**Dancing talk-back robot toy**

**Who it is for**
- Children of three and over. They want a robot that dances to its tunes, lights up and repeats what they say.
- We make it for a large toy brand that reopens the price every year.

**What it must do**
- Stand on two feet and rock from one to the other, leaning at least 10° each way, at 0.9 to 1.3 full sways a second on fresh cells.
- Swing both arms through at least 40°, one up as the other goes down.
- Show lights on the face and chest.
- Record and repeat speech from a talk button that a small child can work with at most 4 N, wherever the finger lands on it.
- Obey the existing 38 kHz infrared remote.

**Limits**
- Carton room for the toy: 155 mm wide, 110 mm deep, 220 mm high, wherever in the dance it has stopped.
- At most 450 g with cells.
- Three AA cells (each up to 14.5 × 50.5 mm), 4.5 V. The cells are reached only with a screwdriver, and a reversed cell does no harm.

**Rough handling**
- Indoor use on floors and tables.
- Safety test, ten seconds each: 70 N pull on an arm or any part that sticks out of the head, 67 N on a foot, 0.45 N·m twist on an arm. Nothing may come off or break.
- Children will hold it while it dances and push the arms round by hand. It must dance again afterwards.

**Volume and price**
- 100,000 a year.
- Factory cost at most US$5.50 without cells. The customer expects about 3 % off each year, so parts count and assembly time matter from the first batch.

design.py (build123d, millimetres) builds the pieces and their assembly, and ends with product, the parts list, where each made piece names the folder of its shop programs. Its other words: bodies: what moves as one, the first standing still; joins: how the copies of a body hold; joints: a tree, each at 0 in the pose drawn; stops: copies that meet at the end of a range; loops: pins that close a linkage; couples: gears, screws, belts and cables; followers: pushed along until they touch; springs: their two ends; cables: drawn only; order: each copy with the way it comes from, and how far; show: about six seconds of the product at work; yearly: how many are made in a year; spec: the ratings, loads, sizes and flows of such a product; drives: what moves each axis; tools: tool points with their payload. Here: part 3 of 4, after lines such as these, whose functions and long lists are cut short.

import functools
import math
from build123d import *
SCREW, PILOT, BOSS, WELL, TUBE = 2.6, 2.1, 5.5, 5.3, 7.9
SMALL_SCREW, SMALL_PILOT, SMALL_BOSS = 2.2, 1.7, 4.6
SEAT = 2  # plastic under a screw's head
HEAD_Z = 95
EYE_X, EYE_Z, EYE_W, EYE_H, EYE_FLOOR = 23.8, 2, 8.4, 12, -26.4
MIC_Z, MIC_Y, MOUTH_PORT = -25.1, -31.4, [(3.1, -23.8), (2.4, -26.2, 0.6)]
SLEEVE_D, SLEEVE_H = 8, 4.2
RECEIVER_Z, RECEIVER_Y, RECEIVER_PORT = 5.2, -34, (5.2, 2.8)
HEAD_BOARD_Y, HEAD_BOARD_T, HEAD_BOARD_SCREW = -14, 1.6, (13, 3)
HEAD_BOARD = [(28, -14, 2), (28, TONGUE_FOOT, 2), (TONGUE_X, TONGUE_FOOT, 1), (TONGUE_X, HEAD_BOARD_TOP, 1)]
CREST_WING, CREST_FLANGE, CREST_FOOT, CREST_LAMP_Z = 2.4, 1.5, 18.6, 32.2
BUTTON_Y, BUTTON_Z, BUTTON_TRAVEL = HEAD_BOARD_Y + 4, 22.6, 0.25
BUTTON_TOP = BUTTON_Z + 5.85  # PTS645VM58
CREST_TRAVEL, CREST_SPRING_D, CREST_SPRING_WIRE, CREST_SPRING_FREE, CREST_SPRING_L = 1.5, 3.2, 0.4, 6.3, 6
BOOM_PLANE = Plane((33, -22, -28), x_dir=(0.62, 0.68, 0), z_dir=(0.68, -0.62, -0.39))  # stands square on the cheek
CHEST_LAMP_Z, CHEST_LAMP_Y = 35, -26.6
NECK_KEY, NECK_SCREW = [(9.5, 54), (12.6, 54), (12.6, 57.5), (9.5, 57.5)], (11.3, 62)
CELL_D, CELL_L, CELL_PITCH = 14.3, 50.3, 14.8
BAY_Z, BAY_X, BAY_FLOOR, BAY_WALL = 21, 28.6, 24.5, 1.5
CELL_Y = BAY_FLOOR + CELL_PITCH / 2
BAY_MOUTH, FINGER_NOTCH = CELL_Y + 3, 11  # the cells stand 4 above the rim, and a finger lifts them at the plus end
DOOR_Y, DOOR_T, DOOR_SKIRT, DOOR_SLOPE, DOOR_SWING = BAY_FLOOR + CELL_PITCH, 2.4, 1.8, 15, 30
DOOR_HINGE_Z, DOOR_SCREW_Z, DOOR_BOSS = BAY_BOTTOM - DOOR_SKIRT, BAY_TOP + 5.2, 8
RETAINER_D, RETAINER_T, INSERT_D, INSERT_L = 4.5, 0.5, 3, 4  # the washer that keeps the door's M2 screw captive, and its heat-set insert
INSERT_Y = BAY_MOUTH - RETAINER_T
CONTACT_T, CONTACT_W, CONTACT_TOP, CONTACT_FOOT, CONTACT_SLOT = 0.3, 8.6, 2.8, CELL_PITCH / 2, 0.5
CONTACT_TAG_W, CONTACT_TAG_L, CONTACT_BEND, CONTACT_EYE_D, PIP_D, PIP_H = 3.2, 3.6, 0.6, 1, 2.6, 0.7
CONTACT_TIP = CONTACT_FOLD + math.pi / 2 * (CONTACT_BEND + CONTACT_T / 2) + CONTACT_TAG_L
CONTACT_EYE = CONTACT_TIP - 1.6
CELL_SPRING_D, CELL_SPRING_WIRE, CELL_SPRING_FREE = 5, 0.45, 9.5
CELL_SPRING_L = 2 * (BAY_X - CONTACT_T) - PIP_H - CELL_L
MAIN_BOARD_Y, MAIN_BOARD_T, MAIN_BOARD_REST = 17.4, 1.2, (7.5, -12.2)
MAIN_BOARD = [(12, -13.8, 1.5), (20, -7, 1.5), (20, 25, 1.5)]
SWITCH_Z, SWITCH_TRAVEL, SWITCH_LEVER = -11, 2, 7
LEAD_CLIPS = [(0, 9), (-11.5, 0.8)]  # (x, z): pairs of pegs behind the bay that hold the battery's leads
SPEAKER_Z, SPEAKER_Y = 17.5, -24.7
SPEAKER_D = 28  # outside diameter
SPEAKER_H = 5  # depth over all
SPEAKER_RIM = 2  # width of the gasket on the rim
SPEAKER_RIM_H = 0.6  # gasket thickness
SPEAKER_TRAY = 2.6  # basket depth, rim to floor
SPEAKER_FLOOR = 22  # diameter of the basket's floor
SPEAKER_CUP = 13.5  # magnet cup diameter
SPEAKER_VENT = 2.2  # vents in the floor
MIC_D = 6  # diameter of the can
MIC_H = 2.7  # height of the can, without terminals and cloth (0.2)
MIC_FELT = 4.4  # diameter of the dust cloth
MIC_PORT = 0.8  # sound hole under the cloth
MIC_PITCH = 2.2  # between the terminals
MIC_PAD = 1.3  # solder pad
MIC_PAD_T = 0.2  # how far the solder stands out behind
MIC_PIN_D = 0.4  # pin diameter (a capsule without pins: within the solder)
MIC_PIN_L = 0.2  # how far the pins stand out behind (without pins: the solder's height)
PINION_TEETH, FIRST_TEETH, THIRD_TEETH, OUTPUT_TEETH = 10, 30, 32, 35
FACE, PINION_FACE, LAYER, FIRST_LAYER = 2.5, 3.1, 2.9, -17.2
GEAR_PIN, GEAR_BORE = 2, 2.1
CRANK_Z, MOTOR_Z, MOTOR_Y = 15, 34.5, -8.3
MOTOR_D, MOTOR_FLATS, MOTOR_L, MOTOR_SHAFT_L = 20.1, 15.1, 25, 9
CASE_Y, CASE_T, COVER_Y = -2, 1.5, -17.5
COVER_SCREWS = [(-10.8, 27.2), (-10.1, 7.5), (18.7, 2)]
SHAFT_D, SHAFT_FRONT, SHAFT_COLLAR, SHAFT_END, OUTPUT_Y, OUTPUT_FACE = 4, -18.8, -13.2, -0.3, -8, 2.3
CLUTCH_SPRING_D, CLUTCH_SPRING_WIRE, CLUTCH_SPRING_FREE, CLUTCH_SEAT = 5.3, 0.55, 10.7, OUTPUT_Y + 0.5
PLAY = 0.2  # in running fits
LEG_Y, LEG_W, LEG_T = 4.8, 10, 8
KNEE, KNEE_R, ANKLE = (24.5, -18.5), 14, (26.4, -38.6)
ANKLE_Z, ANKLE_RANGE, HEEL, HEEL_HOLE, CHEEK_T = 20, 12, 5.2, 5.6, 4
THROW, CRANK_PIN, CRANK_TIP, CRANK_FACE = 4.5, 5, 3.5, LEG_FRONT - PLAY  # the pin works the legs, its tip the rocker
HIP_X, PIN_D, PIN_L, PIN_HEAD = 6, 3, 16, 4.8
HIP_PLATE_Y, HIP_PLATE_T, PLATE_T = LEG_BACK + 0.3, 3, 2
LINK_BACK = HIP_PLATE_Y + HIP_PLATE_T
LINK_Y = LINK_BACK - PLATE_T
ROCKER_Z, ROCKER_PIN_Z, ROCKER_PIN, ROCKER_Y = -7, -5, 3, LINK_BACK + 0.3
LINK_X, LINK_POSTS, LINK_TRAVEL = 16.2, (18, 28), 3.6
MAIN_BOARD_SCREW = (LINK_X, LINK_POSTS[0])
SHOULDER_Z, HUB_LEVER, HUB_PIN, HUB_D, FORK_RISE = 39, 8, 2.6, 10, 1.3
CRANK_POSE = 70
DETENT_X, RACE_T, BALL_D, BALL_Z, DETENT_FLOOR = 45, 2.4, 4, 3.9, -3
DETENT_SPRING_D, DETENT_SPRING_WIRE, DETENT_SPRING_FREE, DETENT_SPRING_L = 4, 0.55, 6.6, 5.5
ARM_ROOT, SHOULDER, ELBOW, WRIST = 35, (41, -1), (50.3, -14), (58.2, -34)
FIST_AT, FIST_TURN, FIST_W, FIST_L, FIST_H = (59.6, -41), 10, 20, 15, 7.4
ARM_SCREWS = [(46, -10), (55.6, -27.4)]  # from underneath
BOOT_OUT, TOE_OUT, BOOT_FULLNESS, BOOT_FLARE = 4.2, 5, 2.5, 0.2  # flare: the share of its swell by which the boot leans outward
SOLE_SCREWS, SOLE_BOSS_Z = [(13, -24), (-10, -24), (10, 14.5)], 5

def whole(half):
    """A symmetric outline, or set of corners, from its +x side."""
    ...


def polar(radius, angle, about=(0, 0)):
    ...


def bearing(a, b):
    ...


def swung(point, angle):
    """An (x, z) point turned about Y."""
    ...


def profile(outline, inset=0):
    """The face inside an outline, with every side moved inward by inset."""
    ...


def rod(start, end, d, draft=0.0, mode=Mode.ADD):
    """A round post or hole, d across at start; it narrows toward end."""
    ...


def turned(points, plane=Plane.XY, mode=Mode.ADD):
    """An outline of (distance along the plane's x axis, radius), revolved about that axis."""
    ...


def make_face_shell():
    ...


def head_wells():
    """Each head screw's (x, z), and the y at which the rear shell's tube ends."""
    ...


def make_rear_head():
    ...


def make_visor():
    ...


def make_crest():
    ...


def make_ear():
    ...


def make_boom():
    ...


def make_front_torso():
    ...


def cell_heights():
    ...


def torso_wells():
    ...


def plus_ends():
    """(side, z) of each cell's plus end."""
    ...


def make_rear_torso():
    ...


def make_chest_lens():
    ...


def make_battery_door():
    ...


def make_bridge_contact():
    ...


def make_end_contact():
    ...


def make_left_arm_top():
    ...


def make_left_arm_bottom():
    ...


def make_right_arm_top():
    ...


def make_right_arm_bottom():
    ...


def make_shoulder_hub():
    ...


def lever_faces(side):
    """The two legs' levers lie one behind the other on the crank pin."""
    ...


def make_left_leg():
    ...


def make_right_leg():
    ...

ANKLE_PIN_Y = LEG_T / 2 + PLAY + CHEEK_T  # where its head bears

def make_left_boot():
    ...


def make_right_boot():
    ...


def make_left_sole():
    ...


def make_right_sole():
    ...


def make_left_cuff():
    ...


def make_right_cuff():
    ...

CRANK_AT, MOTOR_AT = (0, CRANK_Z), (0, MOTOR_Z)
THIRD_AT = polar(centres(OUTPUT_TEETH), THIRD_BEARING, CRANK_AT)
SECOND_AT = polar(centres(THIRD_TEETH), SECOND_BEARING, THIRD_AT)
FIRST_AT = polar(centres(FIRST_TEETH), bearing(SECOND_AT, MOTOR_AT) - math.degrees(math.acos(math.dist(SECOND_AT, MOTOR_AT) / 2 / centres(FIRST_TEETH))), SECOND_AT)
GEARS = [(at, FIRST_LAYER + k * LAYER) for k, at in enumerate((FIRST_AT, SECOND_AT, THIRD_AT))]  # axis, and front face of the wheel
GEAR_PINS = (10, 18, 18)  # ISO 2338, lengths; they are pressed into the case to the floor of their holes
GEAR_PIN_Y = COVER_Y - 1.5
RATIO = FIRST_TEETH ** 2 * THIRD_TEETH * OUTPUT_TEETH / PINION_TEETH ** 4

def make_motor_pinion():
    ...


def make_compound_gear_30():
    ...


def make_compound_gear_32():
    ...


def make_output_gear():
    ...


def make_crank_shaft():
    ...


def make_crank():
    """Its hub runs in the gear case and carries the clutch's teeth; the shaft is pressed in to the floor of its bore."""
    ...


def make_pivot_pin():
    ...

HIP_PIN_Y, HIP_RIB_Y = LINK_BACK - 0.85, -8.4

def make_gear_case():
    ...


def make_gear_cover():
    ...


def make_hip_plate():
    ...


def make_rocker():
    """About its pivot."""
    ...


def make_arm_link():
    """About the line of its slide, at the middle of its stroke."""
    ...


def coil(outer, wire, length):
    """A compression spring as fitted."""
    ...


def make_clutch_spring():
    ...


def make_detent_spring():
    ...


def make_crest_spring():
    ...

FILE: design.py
def make_cell_spring():
    return coil(CELL_SPRING_D, CELL_SPRING_WIRE, CELL_SPRING_L)


# ---------------------------------------------------------------- boards

LEAD_PITCH, LEAD_HOLE = 2.54, 0.9
BUTTON_LEGS = [(-2.25, 0, 1), (2.25, 0, 1), (-3.5, -2.5, 1.3), (3.5, -2.5, 1.3)]  # (x, z) from BUTTON_Z, hole
SWITCH_LEGS = [(-2, 0.8), (0, 0.8), (2, 0.8), (-4.1, 1.5), (4.1, 1.5)]  # x, hole
HEAD_LAMPS = [(-EYE_X, EYE_Z), (EYE_X, EYE_Z), (0, CREST_LAMP_Z)]
RECEIVER_LEADS_Z = RECEIVER_Z - 5
BATTERY_PLUG_X, HEAD_PLUG_X, SIDE_PLUG_Z = -8, 7.5, 4.5  # two at the main board's top edge; the motor's at its left edge, the chest's at its right
MIC_PLUG_X = -12  # beside the loom's plug at the head board's lower edge
# The wires of the loom, which lie side by side from the robot's right to its left
LOOM = {"+3V3": "red", "GND": "black", "MIC": "white", "IR": "grey", "TALK": "yellow", "GREEN": "green", "RED": "orange", "CREST": "blue"}


def head_board_holes():
    """(x, y, d) on the board, whose top faces the back of the head."""
    return [*((x, z, SMALL_SCREW + 0.2) for x, z in whole([HEAD_BOARD_SCREW])),
            *((x + k * LEAD_PITCH / 2, z, LEAD_HOLE) for x, z in HEAD_LAMPS for k in (1, -1)),
            *((k * LEAD_PITCH, RECEIVER_LEADS_Z, LEAD_HOLE) for k in (-1, 0, 1)), *((x, BUTTON_Z + z, d) for x, z, d in BUTTON_LEGS)]


def main_board_holes():
    return [*((x, z, SMALL_SCREW + 0.2) for x, z in whole([MAIN_BOARD_SCREW])), *((x, SWITCH_Z, d) for x, d in SWITCH_LEGS)]


def bare_board(outline, thickness, holes):
    with BuildPart() as board:
        extrude(profile(outline), thickness, (0, 0, 1))
        for x, y, d in holes:
            with Locations((x, y)):
                Hole(d / 2)
    return board.part


def make_head_board():
    return bare_board(whole(HEAD_BOARD), HEAD_BOARD_T, head_board_holes())


def make_main_board():
    return bare_board(whole(MAIN_BOARD), MAIN_BOARD_T, main_board_holes())


def make_microphone_sleeve():
    with BuildPart() as sleeve:
        turned([(0, 2), (0, SLEEVE_D / 2 + 0.05), (SLEEVE_H - 0.2, SLEEVE_D / 2 + 0.05), (SLEEVE_H - 0.2, 2.9), (1.1, 2.9), (1.1, 2)], Plane.ZY)
    return sleeve.part


# ---------------------------------------------------------------- bought parts

def pan_screw(d, length, head, height, point=0.8, washer=0):
    with BuildPart() as screw:
        turned([(-length, 0), (-length, 0.1 * d if point > 0.5 else 0.38 * d), (point * d - length, d / 2), (0, d / 2), (0, head / 2), (height, head / 2, 0.45 * height), (height, 0)], Plane.ZY)
        if washer:
            Cylinder(washer / 2, 0.6, align=(Align.CENTER, Align.CENTER, Align.MIN))
        for turn in (0, 90):  # cross recess
            with Locations(Location((0, 0, height), (0, 0, turn))):
                Box(head * 0.55, 0.5, height, mode=Mode.SUBTRACT)
    return screw.part


def make_shell_screw():
    return pan_screw(SCREW, 8, 4.9, 2.16)


def make_case_screw():
    return pan_screw(SCREW, 10, 4.9, 2.16)


def make_small_screw():
    return pan_screw(SMALL_SCREW, 6.5, 4.2, 1.83)


def make_washer_screw():
    return pan_screw(SMALL_SCREW, 9.5, 4.2, 1.83, washer=7)


def make_door_screw():
    return pan_screw(2, 6, 4, 1.6, 0.12)


def on_door_screw(d, length):
    """A ring round the M2 thread, from z = 0 down."""
    with BuildPart() as ring:
        Cylinder(d / 2, length, align=(Align.CENTER, Align.CENTER, Align.MAX))
        Hole(1)
    return ring.part


def make_door_insert():
    return on_door_screw(INSERT_D, INSERT_L)


def make_door_washer():
    return on_door_screw(RETAINER_D, RETAINER_T)


def make_detent_ball():
    with BuildPart() as ball:
        Sphere(BALL_D / 2)
    return ball.part


def dowel(length):
    with BuildPart() as pin:
        Cylinder(GEAR_PIN / 2, length, align=(Align.CENTER, Align.CENTER, Align.MIN))
        chamfer(pin.edges().filter_by(GeomType.CIRCLE), 0.2)
    return pin.part


def make_cell():
    with BuildPart() as cell:
        Cylinder(CELL_D / 2, CELL_L - 1.2, align=(Align.CENTER, Align.CENTER, Align.MIN))
        fillet(cell.edges().filter_by(GeomType.CIRCLE), 0.45)
        Cylinder(2.55, CELL_L, align=(Align.CENTER, Align.CENTER, Align.MIN))
    return cell.part


def lamp(d, height, leads):
    """A leaded LED with its flange on z = 0."""
    with BuildPart() as led:
        turned([(0, 0), (0, d / 2 + 0.4), (1, d / 2 + 0.4), (1, d / 2), (height, d / 2, d / 2 - 0.15), (height, 0)], Plane.ZY)
        with Locations(*((k * LEAD_PITCH / 2, 0, -leads / 2) for k in (1, -1))):
            Box(0.5, 0.5, leads)
    return led.part


def make_receiver():
    """An infrared receiver whose lens looks along +z; its leads are bent back."""
    leads = HEAD_BOARD_Y + 1 - RECEIVER_Y
    with BuildPart() as receiver:
        Box(5, 6.9, 2.8, align=(Align.CENTER, Align.CENTER, Align.MAX))
        Sphere(2, arc_size1=0)
        for k in (-1, 0, 1):
            with Locations((k * 2.2, -4.3, -1.4)):
                Box(0.9, 1.9, 0.4)
            with Locations((k * LEAD_PITCH, RECEIVER_LEADS_Z - RECEIVER_Z, -1.2)):
                Box(0.5, 0.4, leads - 1.2, align=(Align.CENTER, Align.CENTER, Align.MAX))
    return receiver.part


def make_button_body():
    """A right-angle tactile switch on the board's top; it is pressed along -y."""
    with BuildPart() as body:
        with Locations((0, 0.75, 3.6)):
            Box(7.2, 3.5, 7.2)
        rod((0, 2.5, 4), (0, 1, 4), 3.6, mode=Mode.SUBTRACT)
        for x, y, _ in BUTTON_LEGS:
            with Locations((x, y, -1)):
                Box(0.5, 0.6, 4)
        with Locations((3.5, -1.8, 1.5), (-3.5, -1.8, 1.5)):
            Box(0.4, 2.2, 3)
    return body.part


def make_button_plunger():
    with BuildPart() as plunger:
        rod((0, 1 + BUTTON_TRAVEL, 4), (0, BUTTON_TOP - BUTTON_Z, 4), 3.5)
    return plunger.part


def make_switch_body():
    with BuildPart() as body:
        Box(8.2, 4, 4.5, align=(Align.CENTER, Align.CENTER, Align.MIN))
        with Locations((0, 0, 2.65)):
            Box(8.6, 4.4, 3.7)
        with Locations((0, 0, 4.5)):
            Box(2 + SWITCH_TRAVEL, 1.7, 2, mode=Mode.SUBTRACT)
        for x, hole in SWITCH_LEGS:
            with Locations((x, 0, -0.7)):  # clipped after soldering
                Box(*((0.6, 0.4) if hole < 1 else (0.3, 1.1)), 3.2)
    return body.part


def make_switch_lever():
    with BuildPart() as lever:
        with Locations((-SWITCH_TRAVEL / 2, 0, 3.55)):
            Box(2, 1.5, SWITCH_LEVER + 0.95, align=(Align.CENTER, Align.CENTER, Align.MIN))
    return lever.part


def make_motor():
    with BuildPart() as motor:
        for z, length, less in ((0, MOTOR_L - 5, 0), (5 - MOTOR_L, 5, 1)):  # can and end cap
            with BuildSketch(Plane.XY.offset(z)):
                Circle((MOTOR_D - less) / 2)
                Rectangle(MOTOR_D, MOTOR_FLATS - less, mode=Mode.INTERSECT)
            extrude(amount=-length)
        fillet(motor.faces().sort_by(Axis.Z)[-1].edges(), 0.9)
        rod((0, 0, 1.6), (0, 0, -MOTOR_L - 1.5), 6.1)
        rod((0, 0, 2), (0, 0, -2.6), 2.04, mode=Mode.SUBTRACT)
        with Locations((-6.6, 0, -MOTOR_L - 1.5), (6.6, 0, -MOTOR_L - 1.5)):
            Box(0.4, 2, 3)
    return motor.part


def make_motor_shaft():
    with BuildPart() as shaft:
        rod((0, 0, -2.5), (0, 0, MOTOR_SHAFT_L), GEAR_PIN)
        chamfer(shaft.edges().group_by(Axis.Z)[-1], 0.2)
    return shaft.part


def make_speaker_basket():
    a, b, g = SPEAKER_D / 2 - SPEAKER_RIM - 0.8, SPEAKER_FLOOR / 2, -SPEAKER_RIM_H
    with BuildPart() as basket:
        with BuildSketch(Plane.XZ):  # 0.5 mm sheet, pressed to a tray with a flat rim
            with BuildLine():
                Polyline((0, -SPEAKER_TRAY), (b, -SPEAKER_TRAY), (a, g), (SPEAKER_D / 2, g), (SPEAKER_D / 2, g - 0.5), (a + 0.5, g - 0.5), (b + 0.4, -SPEAKER_TRAY - 0.5), (0, -SPEAKER_TRAY - 0.5), close=True)
            make_face()
        revolve(axis=Axis.Z)
        with PolarLocations((SPEAKER_CUP + SPEAKER_FLOOR) / 4, 6):
            Cylinder(SPEAKER_VENT / 2, 100, mode=Mode.SUBTRACT)
        with Locations((0, 0, -SPEAKER_H)):
            Cylinder(SPEAKER_CUP / 2, SPEAKER_H - SPEAKER_TRAY, align=(Align.CENTER, Align.CENTER, Align.MIN))  # the magnet in its cup
        fillet(basket.edges().group_by(Axis.Z)[0], 0.5)
    return basket.part


def make_speaker_cone():
    a, g, c = SPEAKER_D / 2 - SPEAKER_RIM, -SPEAKER_RIM_H, SPEAKER_CUP * 0.36
    roll, low = 0.07 * SPEAKER_D, -SPEAKER_TRAY + 0.6
    with BuildPart() as cone:
        with BuildSketch(Plane.XZ):  # rim, roll, cone and dome: one curve drawn twice, 0.25 mm apart
            with BuildLine():
                for up in (0, 0.25):
                    Line((a - 0.02, g + up), (a - 0.8, g + up))
                    ThreePointArc((a - 0.8, g + up), (a - 0.8 - roll / 2, g + up + 0.1 * roll), (a - 0.8 - roll, g + up))
                    Line((a - 0.8 - roll, g + up), (c, low + up))
                    ThreePointArc((c, low + up), (c / 2, low + up + 0.19 * c), (0, low + up + 0.25 * c))
                Line((a - 0.02, g), (a - 0.02, g + 0.25))
                Line((0, low + 0.25 * c), (0, low + 0.25 * c + 0.25))
            make_face()
        revolve(axis=Axis.Z)
    return cone.part


def make_speaker_gasket():
    with BuildPart() as gasket:
        Cylinder(SPEAKER_D / 2, SPEAKER_RIM_H, align=(Align.CENTER, Align.CENTER, Align.MAX))
        Cylinder(SPEAKER_D / 2 - SPEAKER_RIM, SPEAKER_RIM_H, align=(Align.CENTER, Align.CENTER, Align.MAX), mode=Mode.SUBTRACT)
    return gasket.part

def make_speaker_terminals():
    wide = (SPEAKER_FLOOR - SPEAKER_CUP) / 2 - 0.6
    with BuildPart() as terminals:
        with Locations((0, -(SPEAKER_FLOOR + SPEAKER_CUP) / 4, -SPEAKER_TRAY - 0.5)):
            Box(SPEAKER_CUP * 0.38, wide, 0.6, align=(Align.CENTER, Align.CENTER, Align.MAX))
        with Locations((-SPEAKER_CUP * 0.1, -(SPEAKER_FLOOR + SPEAKER_CUP) / 4, -SPEAKER_TRAY - 1.1), (SPEAKER_CUP * 0.1, -(SPEAKER_FLOOR + SPEAKER_CUP) / 4, -SPEAKER_TRAY - 1.1)):
            Cylinder(min(wide, SPEAKER_CUP * 0.2) * 0.4, 0.2, align=(Align.CENTER, Align.CENTER, Align.MAX))  # solder
    return terminals.part


def make_mic_can():
    with BuildPart() as can:
        Cylinder(MIC_D / 2, MIC_H, align=(Align.CENTER, Align.CENTER, Align.MIN))
        fillet(can.edges().group_by(Axis.Z)[-1], 0.25)
        fillet(can.edges().group_by(Axis.Z)[0], 0.15)  # the edge is rolled over the board
        Cylinder(MIC_D / 2 - 0.6, 0.2, align=(Align.CENTER, Align.CENTER, Align.MIN), mode=Mode.SUBTRACT)
        with Locations((0, 0, 0.2)):
            Cylinder(MIC_D / 2 - 0.2, MIC_H - 0.4, align=(Align.CENTER, Align.CENTER, Align.MIN), mode=Mode.SUBTRACT)
        with Locations((0, 0, MIC_H)):
            Cylinder(MIC_PORT / 2, 1, mode=Mode.SUBTRACT)
    return can.part


def make_mic_cloth():
    with BuildPart() as cloth:
        with Locations((0, 0, MIC_H)):
            Cylinder(MIC_FELT / 2, 0.2, align=(Align.CENTER, Align.CENTER, Align.MIN))
    return cloth.part


def make_mic_board():
    with BuildPart() as board:
        with Locations((0, 0, 0.2)):
            Cylinder(MIC_D / 2 - 0.2, 0.4, align=(Align.CENTER, Align.CENTER, Align.MIN))
    return board.part


def make_mic_terminals():
    with BuildPart() as terminals:
        with Locations((-MIC_PITCH / 2, 0, 0.2), (MIC_PITCH / 2, 0, 0.2)):
            Cylinder(MIC_PAD / 2, MIC_PAD_T + 0.2, align=(Align.CENTER, Align.CENTER, Align.MAX))
            Cylinder(MIC_PIN_D / 2, MIC_PIN_L + 0.2, align=(Align.CENTER, Align.CENTER, Align.MAX))
        with Locations((MIC_PITCH / 2, 0, 0.2)):  # the track that joins ground to the can
            Box(MIC_D / 2 - 0.6 - MIC_PITCH / 2, MIC_PAD / 2, 0.05, align=(Align.MIN, Align.CENTER, Align.MAX))
    return terminals.part


# ---------------------------------------------------------------- pose

LEFT, RIGHT = 1, -1


def linkage(crank):
    """Where the crank's angle puts everything: angles about Y for hips, rocker and lean, about X for the shoulders."""
    pin = polar(THROW, 90 - crank, CRANK_AT)
    swing = lambda pivot: bearing(pivot, CRANK_AT) - bearing(pivot, pin)
    rocker = swing((0, ROCKER_Z))
    hip = {side: swing((side * HIP_X, 0)) for side in (LEFT, RIGHT)}
    lift = {side: swung((side * LINK_X, ROCKER_PIN_Z - ROCKER_Z), rocker)[1] + ROCKER_Z - ROCKER_PIN_Z for side in hip}
    shoulder = {side: math.degrees(math.asin((FORK_RISE + lift[side]) / HUB_LEVER)) for side in hip}
    ankle = {side: Vector(side * HIP_X, 0) + Vector(swung((side * ANKLE[0], ANKLE[1]), hip[side])) for side in hip}
    lean = bearing(tuple(ankle[RIGHT]), tuple(ankle[LEFT]))
    return {"hip": hip, "rocker": rocker, "lift": lift, "shoulder": shoulder, "lean": lean, "between": (ankle[LEFT] + ankle[RIGHT]) / 2,
            "leg": {side: lean + hip[side] for side in hip}}


POSE = linkage(CRANK_POSE)
TORSO = Pos(0, 0, ANKLE_Z) * Rot(0, POSE["lean"], 0) * Pos(-POSE["between"].X, 0, -POSE["between"].Y)
HEAD = TORSO * Pos(0, 0, HEAD_Z)
ROCKER = TORSO * Pos(0, 0, ROCKER_Z) * Rot(0, POSE["rocker"], 0)
LEG = {side: TORSO * Pos(side * HIP_X, 0, 0) * Rot(0, POSE["hip"][side], 0) for side in (LEFT, RIGHT)}
LINK = {side: TORSO * Pos(side * LINK_X, 0, POSE["lift"][side]) for side in LEG}
ARM = {side: TORSO * Pos(0, 0, SHOULDER_Z) * Rot(POSE["shoulder"][side], 0, 0) for side in LEG}
FOOT = {side: Pos((LEG[side] * Pos(side * ANKLE[0], LEG_Y, ANKLE[1])).position) for side in LEG}
BOOT = {side: FOOT[side] * Pos(side * BOOT_OUT, 0, -ANKLE_Z) * Rot(0, 0, side * TOE_OUT) for side in LEG}


def forward(at, y, turn=0):
    """At (x, z) and y, with the piece's z axis toward the front."""
    return Pos(at[0], y, at[1]) * Rot(90, 0, 0) * Rot(0, 0, turn)


def backward(at, y, turn=0):
    """At (x, z) and y, with the piece's z axis toward the back and its y axis up."""
    return Pos(at[0], y, at[1]) * Rot(-90, 0, 0) * Rot(0, 0, 180 + turn)


def inward(side, z, x=BAY_X):
    """On an end wall of the battery bay, with the piece's z axis along the cells and its y axis toward the door."""
    return Plane((side * x, CELL_Y, z), x_dir=(0, 0, side), z_dir=(-side, 0, 0)).location


def meshed(wheel_at, wheel_teeth, wheel_turn, pinion_at):
    """The angle at which a pinion's teeth lie in a wheel's."""
    line = bearing(wheel_at, pinion_at)
    return line + 180 + (180 - (wheel_turn - line) * wheel_teeth) / PINION_TEETH


THIRD_TURN = meshed(CRANK_AT, OUTPUT_TEETH, -CRANK_POSE, THIRD_AT)
SECOND_TURN = meshed(THIRD_AT, THIRD_TEETH, THIRD_TURN, SECOND_AT)
FIRST_TURN = meshed(SECOND_AT, FIRST_TEETH, SECOND_TURN, FIRST_AT)
MOTOR_TURN = meshed(FIRST_AT, FIRST_TEETH, FIRST_TURN, MOTOR_AT)
TOP_CELL, _, BOTTOM_CELL = cell_heights()
MINUS_ENDS = [(-side, z) for side, z in plus_ends()]
HUB = {LEFT: ARM[LEFT], RIGHT: ARM[RIGHT] * Rot(0, 180, 0)}  # the right hub lies upside down, with its ball in the arm's bottom half
BUTTON = HEAD * backward((0, BUTTON_Z), HEAD_BOARD_Y)
SPEAKER = TORSO * forward((0, SPEAKER_Z), SPEAKER_Y, -90)
MIC = HEAD * forward((0, MIC_Z), MIC_Y + SLEEVE_H - 0.2)
SWITCH = TORSO * backward((0, SWITCH_Z), MAIN_BOARD_Y + MAIN_BOARD_T)

if __name__ == "__main__":
    ear, hub, link, gear = make_ear(), make_shoulder_hub(), make_arm_link(), make_compound_gear_30()
    shell_screw, case_screw, small_screw, washer_screw, pin = make_shell_screw(), make_case_screw(), make_small_screw(), make_washer_screw(), make_pivot_pin()
    cell, cell_spring, bridge, end_contact, long_pin = make_cell(), make_cell_spring(), make_bridge_contact(), make_end_contact(), dowel(GEAR_PINS[1])
    eye_lamp, detent_spring, ball = lamp(5, 8.6, HEAD_BOARD_Y - EYE_FLOOR), make_detent_spring(), make_detent_ball()
    assembly = Compound(children=[
        FOOT[RIGHT] * make_right_sole(),  # Right sole-1
        FOOT[RIGHT] * make_right_boot(),  # Right boot-1
        FOOT[LEFT] * make_left_sole(),  # Left sole-1
        FOOT[LEFT] * make_left_boot(),  # Left boot-1
        FOOT[RIGHT] * make_right_cuff(),  # Right cuff-1
        FOOT[LEFT] * make_left_cuff(),  # Left cuff-1
        LEG[RIGHT] * make_right_leg(),  # Right leg-1
        LEG[LEFT] * make_left_leg(),  # Left leg-1
        *[FOOT[side] * backward((0, 0), ANKLE_PIN_Y) * pin for side in (RIGHT, LEFT)],  # Pivot pin
        *[TORSO * backward((side * HIP_X, 0), HIP_PIN_Y) * pin for side in (RIGHT, LEFT)],  # Pivot pin
        TORSO * make_gear_case(),  # Gear case-1
        TORSO * make_gear_cover(),  # Gear cover-1
        TORSO * make_hip_plate(),  # Hip plate-1
        TORSO * forward(MOTOR_AT, MOTOR_Y) * make_motor(),  # Motor-1
        TORSO * forward(MOTOR_AT, MOTOR_Y) * make_motor_shaft(),  # Motor shaft-1
        TORSO * forward(MOTOR_AT, MOTOR_Y - MOTOR_SHAFT_L, MOTOR_TURN) * make_motor_pinion(),  # Motor pinion-1
        TORSO * forward(*GEARS[0], FIRST_TURN) * gear,  # Compound gear 30-1
        TORSO * forward(*GEARS[1], SECOND_TURN) * gear,  # Compound gear 30-2
        TORSO * forward(*GEARS[2], THIRD_TURN) * make_compound_gear_32(),  # Compound gear 32-1
        TORSO * backward(FIRST_AT, GEAR_PIN_Y) * dowel(GEAR_PINS[0]),  # Short gear pin-1
        *[TORSO * backward(at, GEAR_PIN_Y) * long_pin for at in (SECOND_AT, THIRD_AT)],  # Gear pin
        TORSO * forward(CRANK_AT, OUTPUT_Y, -CRANK_POSE) * make_output_gear(),  # Output gear-1
        TORSO * forward(CRANK_AT, CLUTCH_SEAT) * make_clutch_spring(),  # Clutch spring-1
        TORSO * forward(CRANK_AT, SHAFT_END) * make_crank_shaft(),  # Crank shaft-1
        TORSO * forward(CRANK_AT, CRANK_FACE, -CRANK_POSE) * make_crank(),  # Crank-1
        ROCKER * make_rocker(),  # Rocker-1
        *[LINK[side] * link for side in (RIGHT, LEFT)],  # Arm link
        *[HUB[side] * hub for side in (RIGHT, LEFT)],  # Shoulder hub
        *[HUB[side] * Pos(DETENT_X, 0, BALL_Z) * ball for side in (RIGHT, LEFT)],  # Detent ball
        *[HUB[side] * Pos(DETENT_X, 0, DETENT_FLOOR) * detent_spring for side in (RIGHT, LEFT)],  # Detent spring
        ARM[RIGHT] * make_right_arm_top(),  # Right arm top-1
        ARM[RIGHT] * make_right_arm_bottom(),  # Right arm bottom-1
        ARM[LEFT] * make_left_arm_top(),  # Left arm top-1
        ARM[LEFT] * make_left_arm_bottom(),  # Left arm bottom-1
        TORSO * make_front_torso(),  # Front torso-1
        TORSO * make_rear_torso(),  # Rear torso-1
        TORSO * make_chest_lens(),  # Chest lens-1
        TORSO * forward((0, CHEST_LAMP_Z), CHEST_LAMP_Y + 1) * lamp(3, 5.16, 4),  # Chest LED-1
        SPEAKER * make_speaker_basket(),  # Speaker basket-1
        SPEAKER * make_speaker_cone(),  # Speaker cone-1
        SPEAKER * make_speaker_gasket(),  # Speaker gasket-1
        SPEAKER * make_speaker_terminals(),  # Speaker terminals-1
        TORSO * backward((0, 0), MAIN_BOARD_Y) * make_main_board(),  # Main board-1
        SWITCH * make_switch_body(),  # Power switch-1
        SWITCH * make_switch_lever(),  # Power switch lever-1
        TORSO * inward(RIGHT, TOP_CELL - CELL_PITCH / 2) * bridge,  # Bridge contact-1
        TORSO * inward(LEFT, BOTTOM_CELL + CELL_PITCH / 2) * bridge,  # Bridge contact-2
        TORSO * inward(LEFT, TOP_CELL) * end_contact,  # End contact-1
        TORSO * inward(RIGHT, BOTTOM_CELL) * end_contact,  # End contact-2
        *[TORSO * inward(side, z, BAY_X - CONTACT_T) * cell_spring for side, z in MINUS_ENDS],  # Cell spring
        *[TORSO * inward(side, z, BAY_X - CONTACT_T - CELL_SPRING_L) * cell for side, z in MINUS_ENDS],  # AA cell
        TORSO * make_battery_door(),  # Battery door-1
        TORSO * backward((0, DOOR_SCREW_Z), BAY_MOUTH + SEAT) * make_door_screw(),  # Door screw-1
        TORSO * backward((0, DOOR_SCREW_Z), BAY_MOUTH) * make_door_washer(),  # Door washer-1
        TORSO * backward((0, DOOR_SCREW_Z), INSERT_Y) * make_door_insert(),  # Door insert-1
        HEAD * make_face_shell(),  # Face shell-1
        HEAD * make_rear_head(),  # Rear head-1
        HEAD * make_visor(),  # Visor-1
        HEAD * make_crest(),  # Crest-1
        HEAD * Pos(0, BUTTON_Y, BUTTON_TOP) * make_crest_spring(),  # Crest spring-1
        HEAD * Rot(0, 0, 180) * ear,  # Ear-1
        HEAD * ear,  # Ear-2
        HEAD * BOOM_PLANE.location * make_boom(),  # Boom-1
        HEAD * backward((0, 0), HEAD_BOARD_Y - HEAD_BOARD_T) * make_head_board(),  # Head board-1
        HEAD * forward(HEAD_LAMPS[0], EYE_FLOOR + 1) * eye_lamp,  # Green eye LED-1
        HEAD * forward(HEAD_LAMPS[1], EYE_FLOOR + 1) * eye_lamp,  # Red eye LED-1
        HEAD * forward(HEAD_LAMPS[2], HEAD_BOARD_Y - HEAD_BOARD_T) * lamp(3, 5.16, 2.6),  # Crest LED-1
        HEAD * forward((0, RECEIVER_Z), RECEIVER_Y) * make_receiver(),  # Infrared receiver-1
        BUTTON * make_button_body(),  # Talk switch-1
        BUTTON * make_button_plunger(),  # Talk switch plunger-1
        HEAD * backward((0, MIC_Z), MIC_Y) * make_microphone_sleeve(),  # Microphone sleeve-1
        MIC * make_mic_can(),  # Microphone can-1
        MIC * make_mic_cloth(),  # Microphone cloth-1
        MIC * make_mic_board(),  # Microphone board-1
        MIC * make_mic_terminals(),  # Microphone terminals-1
        *[BOOT[side] * Pos(side * x, y, SOLE_BOSS_Z - SEAT) * Rot(180, 0, 0) * shell_screw for side in (RIGHT, LEFT) for x, y in SOLE_SCREWS],  # Shell screw
        *[TORSO * backward(at, SEAT) * shell_screw for at in whole([NECK_SCREW])],  # Shell screw
        *[ARM[side] * Pos(side * x, y, -SEAT) * Rot(180, 0, 0) * shell_screw for side in (RIGHT, LEFT) for x, y in ARM_SCREWS],  # Shell screw
        *[TORSO * backward(at, CASE_Y + SEAT) * case_screw for at in torso_wells()],  # Long shell screw
        *[HEAD * backward(at, y + SEAT) * case_screw for at, y in head_wells()],  # Long shell screw
        *[TORSO * forward(at, COVER_Y - CASE_T) * small_screw for at in COVER_SCREWS],  # Small screw
        *[TORSO * backward(at, MAIN_BOARD_Y + MAIN_BOARD_T) * small_screw for at in whole([MAIN_BOARD_SCREW])],  # Small screw
        *[HEAD * backward(at, HEAD_BOARD_Y) * small_screw for at in whole([HEAD_BOARD_SCREW])],  # Small screw
        TORSO * backward((0, ROCKER_Z), ROCKER_Y + PLATE_T + PLAY) * washer_screw,  # Washer-head screw-1
        *[TORSO * backward((side * LINK_X, LINK_POSTS[1]), LINK_BACK + PLAY) * washer_screw for side in (RIGHT, LEFT)],  # Washer-head screw
    ])


# ---------------------------------------------------------------- product

def point(frame, *at):
    return [round(v, 3) for v in (frame * Pos(*at)).position]


def way(frame, *direction):
    return [round(v, 5) for v in (frame * Pos(*direction)).position - frame.position]


def copies(name, *numbers):
    return [f"{name}-{k}" for k in numbers]


def hinge(name, on, moves, frame, at, axis=(0, 1, 0), **more):
    return {"name": name, "type": "hinge", "on": on, "moves": moves, "at": point(frame, *at), "axis": way(frame, *axis), **more}


def slide(name, moves, frame, at, axis, on="torso", **more):
    return {"name": name, "type": "slide", "on": on, "moves": moves, "at": point(frame, *at), "axis": way(frame, *axis), **more}


def slot(first, second, frame, at, axis, along):
    return {"between": [first, second], "type": "slot", "at": point(frame, *at), "axis": way(frame, *axis), "along": along}


def stroke(value):
    values = [value(linkage(crank)) - value(POSE) for crank in range(360)]
    return [round(min(values), 2), round(max(values), 2)]


def lead(colour, *points, d=0.8):
    """A wire through points of the torso."""
    spots = [Vector(p) for p in points]
    heading = lambda k: tuple((spots[min(k + 1, len(spots) - 1)] - spots[max(k - 1, 0)]).normalized())
    return {"d": d, "finish": f"{colour} plastic", "through": [["torso", point(TORSO, *p), way(TORSO, *heading(k))] for k, p in enumerate(points)]}


def put(names, direction=None, travel=30, frame=TORSO):
    names = [names] if isinstance(names, str) else names
    return {"put": names, "from": way(frame, *direction), "travel": travel} if direction else {"put": names}


def dance(turns, seconds):
    """The crank's angles in eighths of a turn, with the ankles where the floor keeps both soles flat."""
    steps = []
    for crank in turns:
        legs = linkage(CRANK_POSE + crank)["leg"]
        steps.append({"move": {"crank": crank, "right ankle": round(legs[RIGHT] - POSE["leg"][RIGHT], 2), "left ankle": round(POSE["leg"][LEFT] - legs[LEFT], 2)},
                      "seconds": seconds, "steady": True})
    return steps


def moulded(name, material, finish):
    folded = {"set": True} if name.endswith("contact") else {}
    return {name: {"folder": name.lower().replace(" ", "_"), "material": material, "finish": finish, **folded}}


WHITE, BLUE, GREY, NATURAL = "#f4f4f6 plastic", "#2c44b8 plastic", "#666b66 plastic", "#ece6d2 plastic"
POM, FRONT, BACK, UP, DOWN = "acetal (POM)", (0, -1, 0), (0, 1, 0), (0, 0, 1), (0, 0, -1)
MADE = [
    (("Face shell", "Rear head", "Left arm top", "Left arm bottom", "Right arm top", "Right arm bottom"), "ABS", WHITE),
    (("Front torso", "Rear torso", "Battery door", "Ear", "Boom"), "ABS", BLUE),
    (("Left boot", "Right boot", "Left sole", "Right sole", "Left cuff", "Right cuff"), "ABS", GREY),
    (("Visor",), "PC", "#ffb800 clear plastic"),
    (("Crest", "Chest lens"), "PC", "#f3a00c translucent plastic"),
    (("Gear case", "Gear cover", "Hip plate"), "ABS", NATURAL),
    (("Motor pinion", "Compound gear 30", "Compound gear 32", "Output gear", "Rocker", "Arm link", "Shoulder hub"), POM, "white plastic"),
    (("Left leg", "Right leg"), POM, "#2b2926 plastic"),
    (("Crank",), "zinc", "zinc"),
    (("Microphone sleeve",), "silicone", "black rubber"),
    (("Crank shaft", "Pivot pin"), "cold-heading steel C10C", "zinc steel"),
    (("Clutch spring", "Detent spring", "Crest spring", "Cell spring"), "spring steel", "nickel"),
    (("Bridge contact", "End contact"), "brass C260", "nickel"),
    (("Main board",), "FR4", "green"),
    (("Head board",), "FR4", "white"),
]
MOTOR = "small brushed DC motor 130, 6 V, 12500 rpm"
POWER_SWITCH, TALK_SWITCH = f"slide switch SPDT, 8.6 x 4.4, 2 mm travel, lever {SWITCH_LEVER}, 0.1 A", "tactile switch PTS645VM58, 6 x 6, right angle, 1.6 N"
LOUDSPEAKER, MICROPHONE = "small loudspeaker 28 x 5, 8 ohm, 0.5 W", "electret microphone capsule 6 x 2.7, solder pads, -42 dB"
BOUGHT = {
    "Motor": {"bought": MOTOR, "material": "steel", "finish": "zinc steel", "grams": 16.6},
    "Motor shaft": {"bought": MOTOR, "material": "steel", "finish": "steel", "grams": 0.27},
    "Speaker basket": {"bought": LOUDSPEAKER, "material": "zinc steel", "finish": "zinc steel", "grams": 5.2},
    "Speaker cone": {"bought": LOUDSPEAKER, "material": "paper or polyester film", "finish": "black", "grams": 0.16, "flexible": True},
    "Speaker gasket": {"bought": LOUDSPEAKER, "material": "grey board", "finish": "grey", "grams": 0.08},
    "Speaker terminals": {"bought": LOUDSPEAKER, "material": "epoxy board with solder pads", "finish": "green", "grams": 0.03},
    "Microphone can": {"bought": MICROPHONE, "material": "aluminium", "finish": "aluminium", "grams": 0.16},
    "Microphone cloth": {"bought": MICROPHONE, "material": "polyester cloth", "finish": "black", "grams": 0.001},
    "Microphone board": {"bought": MICROPHONE, "material": "glass epoxy board", "finish": "green", "grams": 0.084},
    "Microphone terminals": {"bought": MICROPHONE, "material": "tinned copper", "finish": "tin", "grams": 0.004},
    "Infrared receiver": {"bought": "infrared receiver TSOP38238, 38 kHz", "material": "epoxy", "finish": "black plastic", "grams": 0.3},
    "Power switch": {"bought": POWER_SWITCH, "material": "zinc steel", "finish": "zinc steel", "grams": 0.37},
    "Power switch lever": {"bought": POWER_SWITCH, "material": "pom", "finish": "black plastic", "grams": 0.05},
    "Talk switch": {"bought": TALK_SWITCH, "material": "pa6", "finish": "black plastic", "grams": 0.4},
    "Talk switch plunger": {"bought": TALK_SWITCH, "material": "pom", "finish": "grey plastic", "grams": 0.04},
    "Green eye LED": {"bought": "green LED lamp 5 mm, long leads, 20 mA", "material": "epoxy", "finish": "#10f050 plastic", "grams": 0.3},
    "Red eye LED": {"bought": "red LED lamp 5 mm, long leads, 20 mA", "material": "epoxy", "finish": "#ff3050 plastic", "grams": 0.3},
    "Crest LED": {"bought": "red LED lamp 3 mm, 20 mA", "material": "epoxy", "finish": "#ff3010 plastic", "grams": 0.12},
    "Chest LED": {"bought": "LED 3", "finish": "#ff8010 plastic"},
    "AA cell": {"bought": "CELL AA"},
    "Gear pin": {"bought": f"ISO2338 {GEAR_PIN}x{GEAR_PINS[1]}"},
    "Short gear pin": {"bought": f"ISO2338 {GEAR_PIN}x{GEAR_PINS[0]}"},
    "Shell screw": {"bought": "TAPPING 2.6x8"},
    "Long shell screw": {"bought": "TAPPING 2.6x10"},
    "Small screw": {"bought": "TAPPING 2.2x6.5"},
    "Washer-head screw": {"bought": "washer-head tapping screw 2.2 x 9.5", "material": "steel", "finish": "zinc steel", "grams": 0.5,
                          "threads": [{"male": True, "d": SMALL_SCREW, "pitch": -0.99, "from": [0, 0, 0], "to": [0, 0, -9.5]}]},
    "Door screw": {"bought": "ISO7045 M2x6"},
    "Door washer": {"bought": "nylon screw-retaining washer M2, 4.5 x 0.5", "material": "pa6", "finish": "white plastic", "grams": 0.01},
    "Door insert": {"bought": f"INSERT M2x{INSERT_L}"},
    "Detent ball": {"bought": f"BALL {BALL_D}"},
}
SPEAKER_PARTS, MIC_PARTS = ([f"{name}-1" for name, entry in BOUGHT.items() if entry["bought"] == unit] for unit in (LOUDSPEAKER, MICROPHONE))
SIDES = {"right": RIGHT, "left": LEFT}
NUMBER = {RIGHT: 1, LEFT: 2}
FORCED_SWING = {LEFT: (-22.5, 203.7), RIGHT: (-22.5, 82)}
NOTCHED = {LEFT: ["Left arm top-1", "Left arm bottom-1"], RIGHT: ["Right arm bottom-1", "Right arm top-1"]}  # the half that the ball sits in, and the other
FAR_STOP = {LEFT: "Rear torso-1", RIGHT: "Right cuff-1"}
CRANK_PIN_AT = polar(THROW, 90 - CRANK_POSE, CRANK_AT)

PLUG_Y, PLUG_Z, PLUG_X = MAIN_BOARD_Y + MAIN_BOARD_T + 1.6, MAIN_BOARD[-1][1], MAIN_BOARD[-1][0]
HEAD_PLUG_Y, HEAD_PLUG_Z = HEAD_BOARD_Y + 1.6, HEAD_Z + HEAD_BOARD[0][1]
TAG_X, TAG_Y = BAY_X - CONTACT_T - CONTACT_BEND - (CONTACT_EYE + CONTACT_TAG_L - CONTACT_TIP), BAY_FLOOR - BAY_WALL - CONTACT_T
CLIP_Y, MOTOR_TAG_Y = BAY_FLOOR - BAY_WALL - 0.6, MOTOR_Y + MOTOR_L + 2.2
CHEST_WAY = [(-PLUG_X, PLUG_Y), (-23.4, PLUG_Y - 0.8), (-25.8, 14), (-26.5, 0), (-24, -12)]  # (x, y), between the right leg and the waist screw

NECK_WAY = [(HEAD_PLUG_X, PLUG_Y, PLUG_Z), (7.8, 21, 30), (7.8, 21.2, 38), (7.4, 17.6, 45), (5, 8, 47.8), (1.4, 1, 54), (0, 0, 63), (0, 3, 69), (0, -3, 72.6),
            (0, HEAD_PLUG_Y + 1.6, 74), (0, HEAD_PLUG_Y, HEAD_PLUG_Z)]  # with a loop of slack in the head


def chest_lead(colour, pin, *points):
    """One of the four wires from the chest's plug, round the gearbox to the front."""
    return lead(colour, *((x, y, SIDE_PLUG_Z + pin - 2.5) for x, y in CHEST_WAY), *points)


def battery_lead(colour, side, *points):
    """A lead from a contact through its clip to the plug. It is long enough to be plugged in with the back lying beside the torso,
    and folds flat between the board and the bay, away from the linkage; points: (x, z)."""
    pin = BATTERY_PLUG_X + side * 0.6
    return lead(colour, (side * TAG_X, TAG_Y, TOP_CELL if side == LEFT else BOTTOM_CELL), *((x, CLIP_Y, z) for x, z in points),
                (pin - 2.4, PLUG_Y + 1, PLUG_Z + 5.4 + side * 0.6), (pin, PLUG_Y, PLUG_Z + 2.6), (pin, PLUG_Y, PLUG_Z), d=1)


CABLES = [
    battery_lead("red", LEFT, (20, 33), (15.6, 26), (11, 14), (4, 9), LEAD_CLIPS[0], (-4, 9), (-3, 17), (-7, 15.6), (-7.6, 8.6), (-11.6, 10), (-12.6, 22), (-12.4, 28)),
    battery_lead("black", RIGHT, (-21, 2), (-15, 0.8), LEAD_CLIPS[1], (-7, 0.6), (2, -0.4), (3, 4), (-7, 5), (-13, 7.6), (-14, 22), (-13.6, 28.6)),
    *(lead(colour, (side * 6.6, MOTOR_TAG_Y, MOTOR_Z), *start, (14, MOTOR_TAG_Y + side * 0.5, 31 + side), (21.4, PLUG_Y + side * 0.5, 24), (20.6, PLUG_Y + 1.6, 18.6), (19.8, PLUG_Y + 1.6, 12),
           (PLUG_X + 4, PLUG_Y, SIDE_PLUG_Z + 2.4), (PLUG_X + 2.4, PLUG_Y, SIDE_PLUG_Z + side * 0.5), (PLUG_X, PLUG_Y, SIDE_PLUG_Z + side * 0.5))
      for colour, side, start in (("blue", LEFT, ()), ("yellow", RIGHT, ((-4.6, MOTOR_TAG_Y, 31), (0, MOTOR_TAG_Y, 30.2), (6.6, MOTOR_TAG_Y, 30.2))))),
    chest_lead("white", 1, (-18.5, -18.6, 9), (-13.4, -20.4, 14.6), (-8.9, SPEAKER_Y + 4.1, SPEAKER_Z - 1.35)),
    chest_lead("grey", 2, (-19, -18.4, 10.6), (-13.8, -20.4, 17), (-8.9, SPEAKER_Y + 4.1, SPEAKER_Z + 1.35)),
    chest_lead("orange", 3, (-20.4, -18, 12), (-15.4, -20.8, 26), (-9, -20.8, 32.4), (-3, -20.2, 33), (LEAD_PITCH / 2, CHEST_LAMP_Y + 4.8, CHEST_LAMP_Z)),
    chest_lead("brown", 4, (-20.8, -16.8, 13.4), (-16.6, -20.8, 26.6), (-10, -21, 33.6), (-LEAD_PITCH / 2, CHEST_LAMP_Y + 4.8, CHEST_LAMP_Z)),
    *(lead(colour, *((x + k - 3.5, y, z) for x, y, z in NECK_WAY), d=0.7) for k, colour in enumerate(LOOM.values())),
    *(lead(colour, (side * MIC_PITCH / 2, MIC_Y + SLEEVE_H, HEAD_Z + MIC_Z), (side * 0.9 - 1, -21, HEAD_Z + MIC_Z), (side * 0.7 - 9.6, -14.6, 72.6),
           (MIC_PLUG_X + side * 0.5, HEAD_PLUG_Y, HEAD_PLUG_Z)) for colour, side in (("black", LEFT), ("red", RIGHT))),
]

BODIES = {
    "right boot": ["Right sole-1", "Right boot-1", "Right cuff-1", "Pivot pin-1", *copies("Shell screw", 1, 2, 3)],
    "right leg": ["Right leg-1"],
    "torso": [*(f"{name}-1" for name in ("Front torso", "Rear torso", "Chest lens", "Chest LED", "Main board", "Power switch", "Battery door", "Door screw",
                                          "Door washer", "Door insert", "Gear case", "Gear cover", "Hip plate", "Motor", "Short gear pin", "Face shell", "Rear head", "Visor", "Boom",
                                          "Head board", "Green eye LED", "Red eye LED", "Crest LED", "Infrared receiver", "Talk switch", "Microphone sleeve")),
              *SPEAKER_PARTS, *MIC_PARTS, *copies("Pivot pin", 3, 4), *copies("Gear pin", 1, 2), *copies("Ear", 1, 2), *copies("Bridge contact", 1, 2), *copies("End contact", 1, 2),
              *copies("Cell spring", 1, 2, 3), *copies("AA cell", 1, 2, 3), *copies("Shell screw", 7, 8), *copies("Long shell screw", *range(1, 8)),
              *copies("Small screw", *range(1, 8)), *copies("Washer-head screw", 1, 2, 3)],
    "left leg": ["Left leg-1"],
    "left boot": ["Left sole-1", "Left boot-1", "Left cuff-1", "Pivot pin-2", *copies("Shell screw", 4, 5, 6)],
    "crank": ["Crank-1", "Crank shaft-1", "Clutch spring-1", "Output gear-1"],
    "third gear": ["Compound gear 32-1"],
    "second gear": ["Compound gear 30-2"],
    "first gear": ["Compound gear 30-1"],
    "rotor": ["Motor shaft-1", "Motor pinion-1"],
    "rocker": ["Rocker-1"],
    "right link": ["Arm link-1"],
    "left link": ["Arm link-2"],
    "right hub": ["Shoulder hub-1", "Detent spring-1"],
    "left hub": ["Shoulder hub-2", "Detent spring-2"],
    "right arm": ["Right arm top-1", "Right arm bottom-1", *copies("Shell screw", 9, 10)],
    "left arm": ["Left arm top-1", "Left arm bottom-1", *copies("Shell screw", 11, 12)],
    "right ball": ["Detent ball-1"],
    "left ball": ["Detent ball-2"],
    "crest": ["Crest-1", "Crest spring-1"],
    "plunger": ["Talk switch plunger-1"],
    "power lever": ["Power switch lever-1"],
}

JOINTS = [
    # The ankles are free: in the dance the floor keeps both soles flat and either boot may slide, and they reach their stops only when the toy is lifted.
    hinge("right ankle", "right boot", "right leg", FOOT[RIGHT], (0, 0, 0), range=[round(k * ANKLE_RANGE - POSE["leg"][RIGHT], 2) for k in (-1, 1)], holds_by="load", lifted=True),
    hinge("right hip", "right leg", "torso", TORSO, (-HIP_X, LEG_Y, 0), range=stroke(lambda p: -p["hip"][RIGHT])),
    hinge("left hip", "torso", "left leg", TORSO, (HIP_X, LEG_Y, 0), range=stroke(lambda p: p["hip"][LEFT])),
    hinge("left ankle", "left leg", "left boot", FOOT[LEFT], (0, 0, 0), range=[round(k * ANKLE_RANGE + POSE["leg"][LEFT], 2) for k in (-1, 1)], holds_by="load", lifted=True),
    hinge("crank", "torso", "crank", TORSO, (0, CASE_Y - 1, CRANK_Z)),
    *(hinge(name, "torso", name, TORSO, (at[0], face + FACE, at[1])) for name, (at, face) in zip(("first gear", "second gear", "third gear"), GEARS)),
    hinge("rotor", "torso", "rotor", TORSO, (0, MOTOR_Y, MOTOR_Z)),
    hinge("rocker", "torso", "rocker", TORSO, (0, ROCKER_Y + 1, ROCKER_Z), range=stroke(lambda p: p["rocker"])),
    *(slide(f"{name} link", f"{name} link", TORSO, (side * LINK_X, LINK_Y + 1, sum(LINK_POSTS) / 2), UP, range=stroke(lambda p: p["lift"][side])) for name, side in SIDES.items()),
    *(hinge(f"{name} shoulder", "torso", f"{name} hub", TORSO, (side * (ARM_ROOT - 2), 0, SHOULDER_Z), (1, 0, 0), range=stroke(lambda p: p["shoulder"][side])) for name, side in SIDES.items()),
    *(hinge(f"{name} detent", f"{name} hub", f"{name} arm", ARM[side], (side * (ARM_ROOT + 4), 0, 0), (1, 0, 0),
            range=[round(end - POSE["shoulder"][side], 1) for end in FORCED_SWING[side]], holds_by=[f"Detent ball-{NUMBER[side]}", NOTCHED[side][0]])
      for name, side in SIDES.items()),
    *(slide(f"{name} ball", f"{name} ball", HUB[side], (DETENT_X, 0, BALL_Z), DOWN, on=f"{name} hub", range=[0, round(BALL_Z + (BALL_D - HUB_D) / 2, 2)])
      for name, side in SIDES.items()),
    slide("crest", "crest", HEAD, (0, -15, 33), DOWN, range=[0, CREST_TRAVEL]),
    slide("click", "plunger", HEAD, (0, BUTTON_Y, BUTTON_TOP), DOWN, range=[0, BUTTON_TRAVEL]),
    slide("power", "power lever", SWITCH, (0, 0, 2.25), (1, 0, 0), range=[0, SWITCH_TRAVEL]),
]


def toward_pin(pivot):
    return way(TORSO, CRANK_PIN_AT[0] - pivot[0], 0, CRANK_PIN_AT[1] - pivot[1])


LOOPS = [
    *(slot(f"{name} leg", "crank", TORSO, (CRANK_PIN_AT[0], sum(lever_faces(side)) / 2, CRANK_PIN_AT[1]), BACK, toward_pin((side * HIP_X, 0))) for name, side in SIDES.items()),
    slot("rocker", "crank", TORSO, (CRANK_PIN_AT[0], ROCKER_Y + 1, CRANK_PIN_AT[1]), BACK, toward_pin((0, ROCKER_Z))),
    *(slot(f"{name} link", "rocker", ROCKER, (side * LINK_X, LINK_Y + 1, ROCKER_PIN_Z - ROCKER_Z), BACK, way(TORSO, 1, 0, 0)) for name, side in SIDES.items()),
    *(slot(f"{name} link", f"{name} hub", ARM[side], (side * LINK_X, HUB_LEVER, 0), (1, 0, 0), BACK) for name, side in SIDES.items()),
]

DOOR_WAY = (0, *polar(1, 88 - DOOR_SWING))  # out of its hoods, once it is swung open

ORDER = [
    # The spring and the ball drop into the hub's upright pocket, and the second half of the arm presses them home.
    *({"group": f"{name} arm", "steps": [*(put(copy, UP if k else None, frame=HUB[side]) for k, copy in enumerate((
        NOTCHED[side][1], *(f"{part}-{NUMBER[side]}" for part in ("Shoulder hub", "Detent spring", "Detent ball")), NOTCHED[side][0]))),
        put(copies("Shell screw", 7 + 2 * NUMBER[side], 8 + 2 * NUMBER[side]), DOWN, frame=ARM[side])]} for name, side in SIDES.items()),
    {"group": "main board", "steps": [put("Main board-1"), put(["Power switch-1", "Power switch lever-1"], BACK)]},
    # All that moves is built on the gear case, and the motor is plugged in, before it goes into the front shell.
    {"group": "gearbox", "steps": [
        put("Gear case-1"), put(["Short gear pin-1", *copies("Gear pin", 1, 2)], FRONT), put(["Motor-1", "Motor shaft-1"], BACK), put("Motor pinion-1", FRONT),
        put("Crank-1", BACK), put("Output gear-1", FRONT), put("Clutch spring-1", FRONT), put("Crank shaft-1", FRONT),
        put("Compound gear 32-1", FRONT), put("Compound gear 30-2", FRONT), put("Compound gear 30-1", FRONT),
        put("Gear cover-1", FRONT), put(copies("Small screw", 1, 2, 3), FRONT), put("Right leg-1", BACK), put("Left leg-1", BACK),
        put("Hip plate-1", BACK), put(copies("Pivot pin", 3, 4), BACK), *(put(f"@{name} arm", (side, 0, 0)) for name, side in SIDES.items()),
        put(copies("Arm link", 1, 2), BACK), put("Rocker-1", BACK), put(copies("Washer-head screw", 1, 2, 3), BACK),
        put("@main board", BACK), put(copies("Small screw", 4, 5), BACK)]},
    *({"group": f"contact {k}", "steps": [put(plate), put(f"Cell spring-{k}", (-MINUS_ENDS[k - 1][0], 0, 0))]}
      for k, plate in enumerate(("Bridge contact-1", "Bridge contact-2", "End contact-2"), 1)),
    {"group": "back", "steps": [put("Rear torso-1"), put("Door insert-1", BACK), put("End contact-1", BACK), *(put(f"@contact {k}", BACK) for k in (1, 2, 3))]},
    {"group": "lamps", "steps": [put("Head board-1"), put(["Green eye LED-1", "Red eye LED-1", "Crest LED-1", "Infrared receiver-1"], FRONT),
                                 put(["Talk switch-1", "Talk switch plunger-1"], BACK), put("Crest spring-1", UP), put("Crest-1", UP)]},
    {"group": "face", "steps": [put("Face shell-1"), put("Visor-1", FRONT, 40), put("Microphone sleeve-1", BACK, 40), put(MIC_PARTS, BACK, 40), put("@lamps", BACK, 45),
                                put(copies("Small screw", 6, 7), BACK), put("Boom-1", tuple(BOOM_PLANE.z_dir))]},

    *({"group": f"{name} boot", "steps": [put(f"{name.title()} boot-1"), put(f"{name.title()} cuff-1", UP, frame=FOOT[side])]} for name, side in SIDES.items()),
    put("Front torso-1"), put("Chest lens-1", BACK, 40), put("Chest LED-1", BACK, 40), put(SPEAKER_PARTS, BACK, 40),
    {**put("@gearbox"), "path": [way(TORSO, *move) for move in ((0, 26, 0), (0, 0, -8), (0, 34, 0))]},  # the raised arm passes under its shoulder tab
    put("@back", BACK, 40), put([*copies("Long shell screw", 1, 2, 3), *copies("Shell screw", 7, 8)], BACK, 55),
    put("@face", FRONT, 50), put("Rear head-1", BACK, 50), put("Ear-1", (-1, 0, 0)), put("Ear-2", (1, 0, 0)), put(copies("Long shell screw", 4, 5, 6, 7), BACK, 60),
    *(step for name, side in SIDES.items() for step in (
        put(f"@{name} boot", DOWN, 40, FOOT[side]), put(f"{name.title()} sole-1", DOWN, 30, FOOT[side]), put(f"Pivot pin-{NUMBER[side]}", BACK, 40, FOOT[side]),
        put(copies("Shell screw", *(3 * NUMBER[side] - k for k in (2, 1, 0))), DOWN, 15, FOOT[side]))),
    put(copies("AA cell", 1, 2, 3), BACK), put("Door washer-1", BACK),
    {**put("Battery door-1", DOOR_WAY), "turn": {"at": point(TORSO, 0, BAY_MOUTH, DOOR_HINGE_Z), "axis": way(TORSO, -1, 0, 0), "angle": DOOR_SWING}},
    put("Door screw-1", BACK),
]

product = {
    "name": "Dancing talk-back robot",
    "yearly": 100000,
    "pieces": {**{key: entry for names, material, finish in MADE for name in names for key, entry in moulded(name, material, finish).items()}, **BOUGHT},
    "bodies": BODIES,
    "joins": [
        ["Motor pinion-1", "Motor shaft-1", "press"], ["Crank-1", "Crank shaft-1", "press"],
        *([pin, "Gear case-1", "press"] for pin in ("Short gear pin-1", *copies("Gear pin", 1, 2))),
        ["Pivot pin-1", "Right sole-1", "press"], ["Pivot pin-2", "Left sole-1", "press"], ["Pivot pin-3", "Gear case-1", "press"], ["Pivot pin-4", "Gear case-1", "press"],
        ["Door insert-1", "Rear torso-1", "press"],  # the knurled insert is melted in
        ["Microphone sleeve-1", "Face shell-1", "press"], ["Microphone can-1", "Microphone sleeve-1", "press"],
        ["Right cuff-1", "Right boot-1", "glue"], ["Left cuff-1", "Left boot-1", "glue"], ["Visor-1", "Face shell-1", "glue"], ["Boom-1", "Face shell-1", "glue"],
        ["Chest lens-1", "Front torso-1", "glue"], ["Chest LED-1", "Chest lens-1", "glue"], ["Speaker gasket-1", "Chest lens-1", "glue"],
        *([contact, "Rear torso-1", "stake"] for contact in (*copies("Bridge contact", 1, 2), *copies("End contact", 1, 2))),
        ["Cell spring-1", "Bridge contact-1", "solder"], ["Cell spring-2", "Bridge contact-2", "solder"], ["Cell spring-3", "End contact-2", "solder"],
        ["Power switch-1", "Main board-1", "solder"],
        *([f"{name}-1", "Head board-1", "solder"] for name in ("Green eye LED", "Red eye LED", "Crest LED", "Infrared receiver", "Talk switch")),
    ],
    "joints": JOINTS,
    "stops": [{"joint": joint["name"], "at": end, "between": [f"{name.title()} leg-1", f"{name.title()} sole-1"]}
              for name in SIDES for joint in JOINTS if joint["name"] == f"{name} ankle" for end in joint["range"]]
             + [{"joint": f"{name} detent", "at": round(end - POSE["shoulder"][side], 1), "between": [f"{name.title()} arm {half}-1", other]}
                for name, side in SIDES.items() for end, half, other in zip(FORCED_SWING[side], ("top", "bottom"), ("Front torso-1", FAR_STOP[side]))]
             + [{"joint": "crest", "at": 0, "between": ["Crest-1", "Face shell-1"]}, {"joint": "crest", "at": CREST_TRAVEL, "between": ["Crest-1", "Head board-1"]}],
    "loops": LOOPS,
    "couples": [
        {"follows": "third gear", "drive": "crank", "ratio": -OUTPUT_TEETH / PINION_TEETH, "between": ["Compound gear 32-1", "Output gear-1"]},
        {"follows": "second gear", "drive": "third gear", "ratio": -THIRD_TEETH / PINION_TEETH, "between": ["Compound gear 30-2", "Compound gear 32-1"]},
        {"follows": "first gear", "drive": "second gear", "ratio": -FIRST_TEETH / PINION_TEETH, "between": ["Compound gear 30-1", "Compound gear 30-2"]},
        {"follows": "rotor", "drive": "first gear", "ratio": -FIRST_TEETH / PINION_TEETH, "between": ["Motor pinion-1", "Compound gear 30-1"]},
    ],
    "followers": [{"joint": f"{name} ball", "between": [f"Detent ball-{NUMBER[side]}", *NOTCHED[side]], "toward": -1} for name, side in SIDES.items()],
    # On 4.5 V the motor gives 0.7 mN m at 6600 rpm, through four stages of 90 % each; the clutch slips just under the peak, before the driver limits the current.
    # Gears, pins and the plain bearings are greased.
    "drives": [{"joint": "crank", "by": ["Motor-1", "Motor shaft-1"], "rated": round(0.0007 * RATIO * 0.9 ** 4, 3), "peak": 0.075, "speed": round(6600 * 6 / RATIO)}],
    "tools": [{"on": f"{name.title()} arm top-1", "at": point(ARM[side], side * FIST_AT[0], FIST_AT[1] - FIST_L / 2, 0), "payload_kg": 0} for name, side in SIDES.items()],
    "springs": [{"copy": "Clutch spring-1", "from": ["crank", point(TORSO, 0, CLUTCH_SEAT, CRANK_Z)], "to": ["crank", point(TORSO, 0, SHAFT_COLLAR, CRANK_Z)]},
                *({"copy": f"Detent spring-{NUMBER[side]}", "from": [f"{name} hub", point(HUB[side], DETENT_X, 0, DETENT_FLOOR)],
                   "to": [f"{name} ball", point(HUB[side], DETENT_X, 0, DETENT_FLOOR + DETENT_SPRING_L)]} for name, side in SIDES.items()),
                {"copy": "Crest spring-1", "from": ["plunger", point(HEAD, 0, BUTTON_Y, BUTTON_TOP)], "to": ["crest", point(HEAD, 0, BUTTON_Y, BUTTON_TOP + CREST_SPRING_L)]},
                *({"copy": f"Cell spring-{k}", "from": ["torso", point(TORSO * inward(side, z), 0, 0, CONTACT_T)],
                   "to": ["torso", point(TORSO * inward(side, z), 0, 0, CONTACT_T + CELL_SPRING_L)]} for k, (side, z) in enumerate(MINUS_ENDS, 1))],
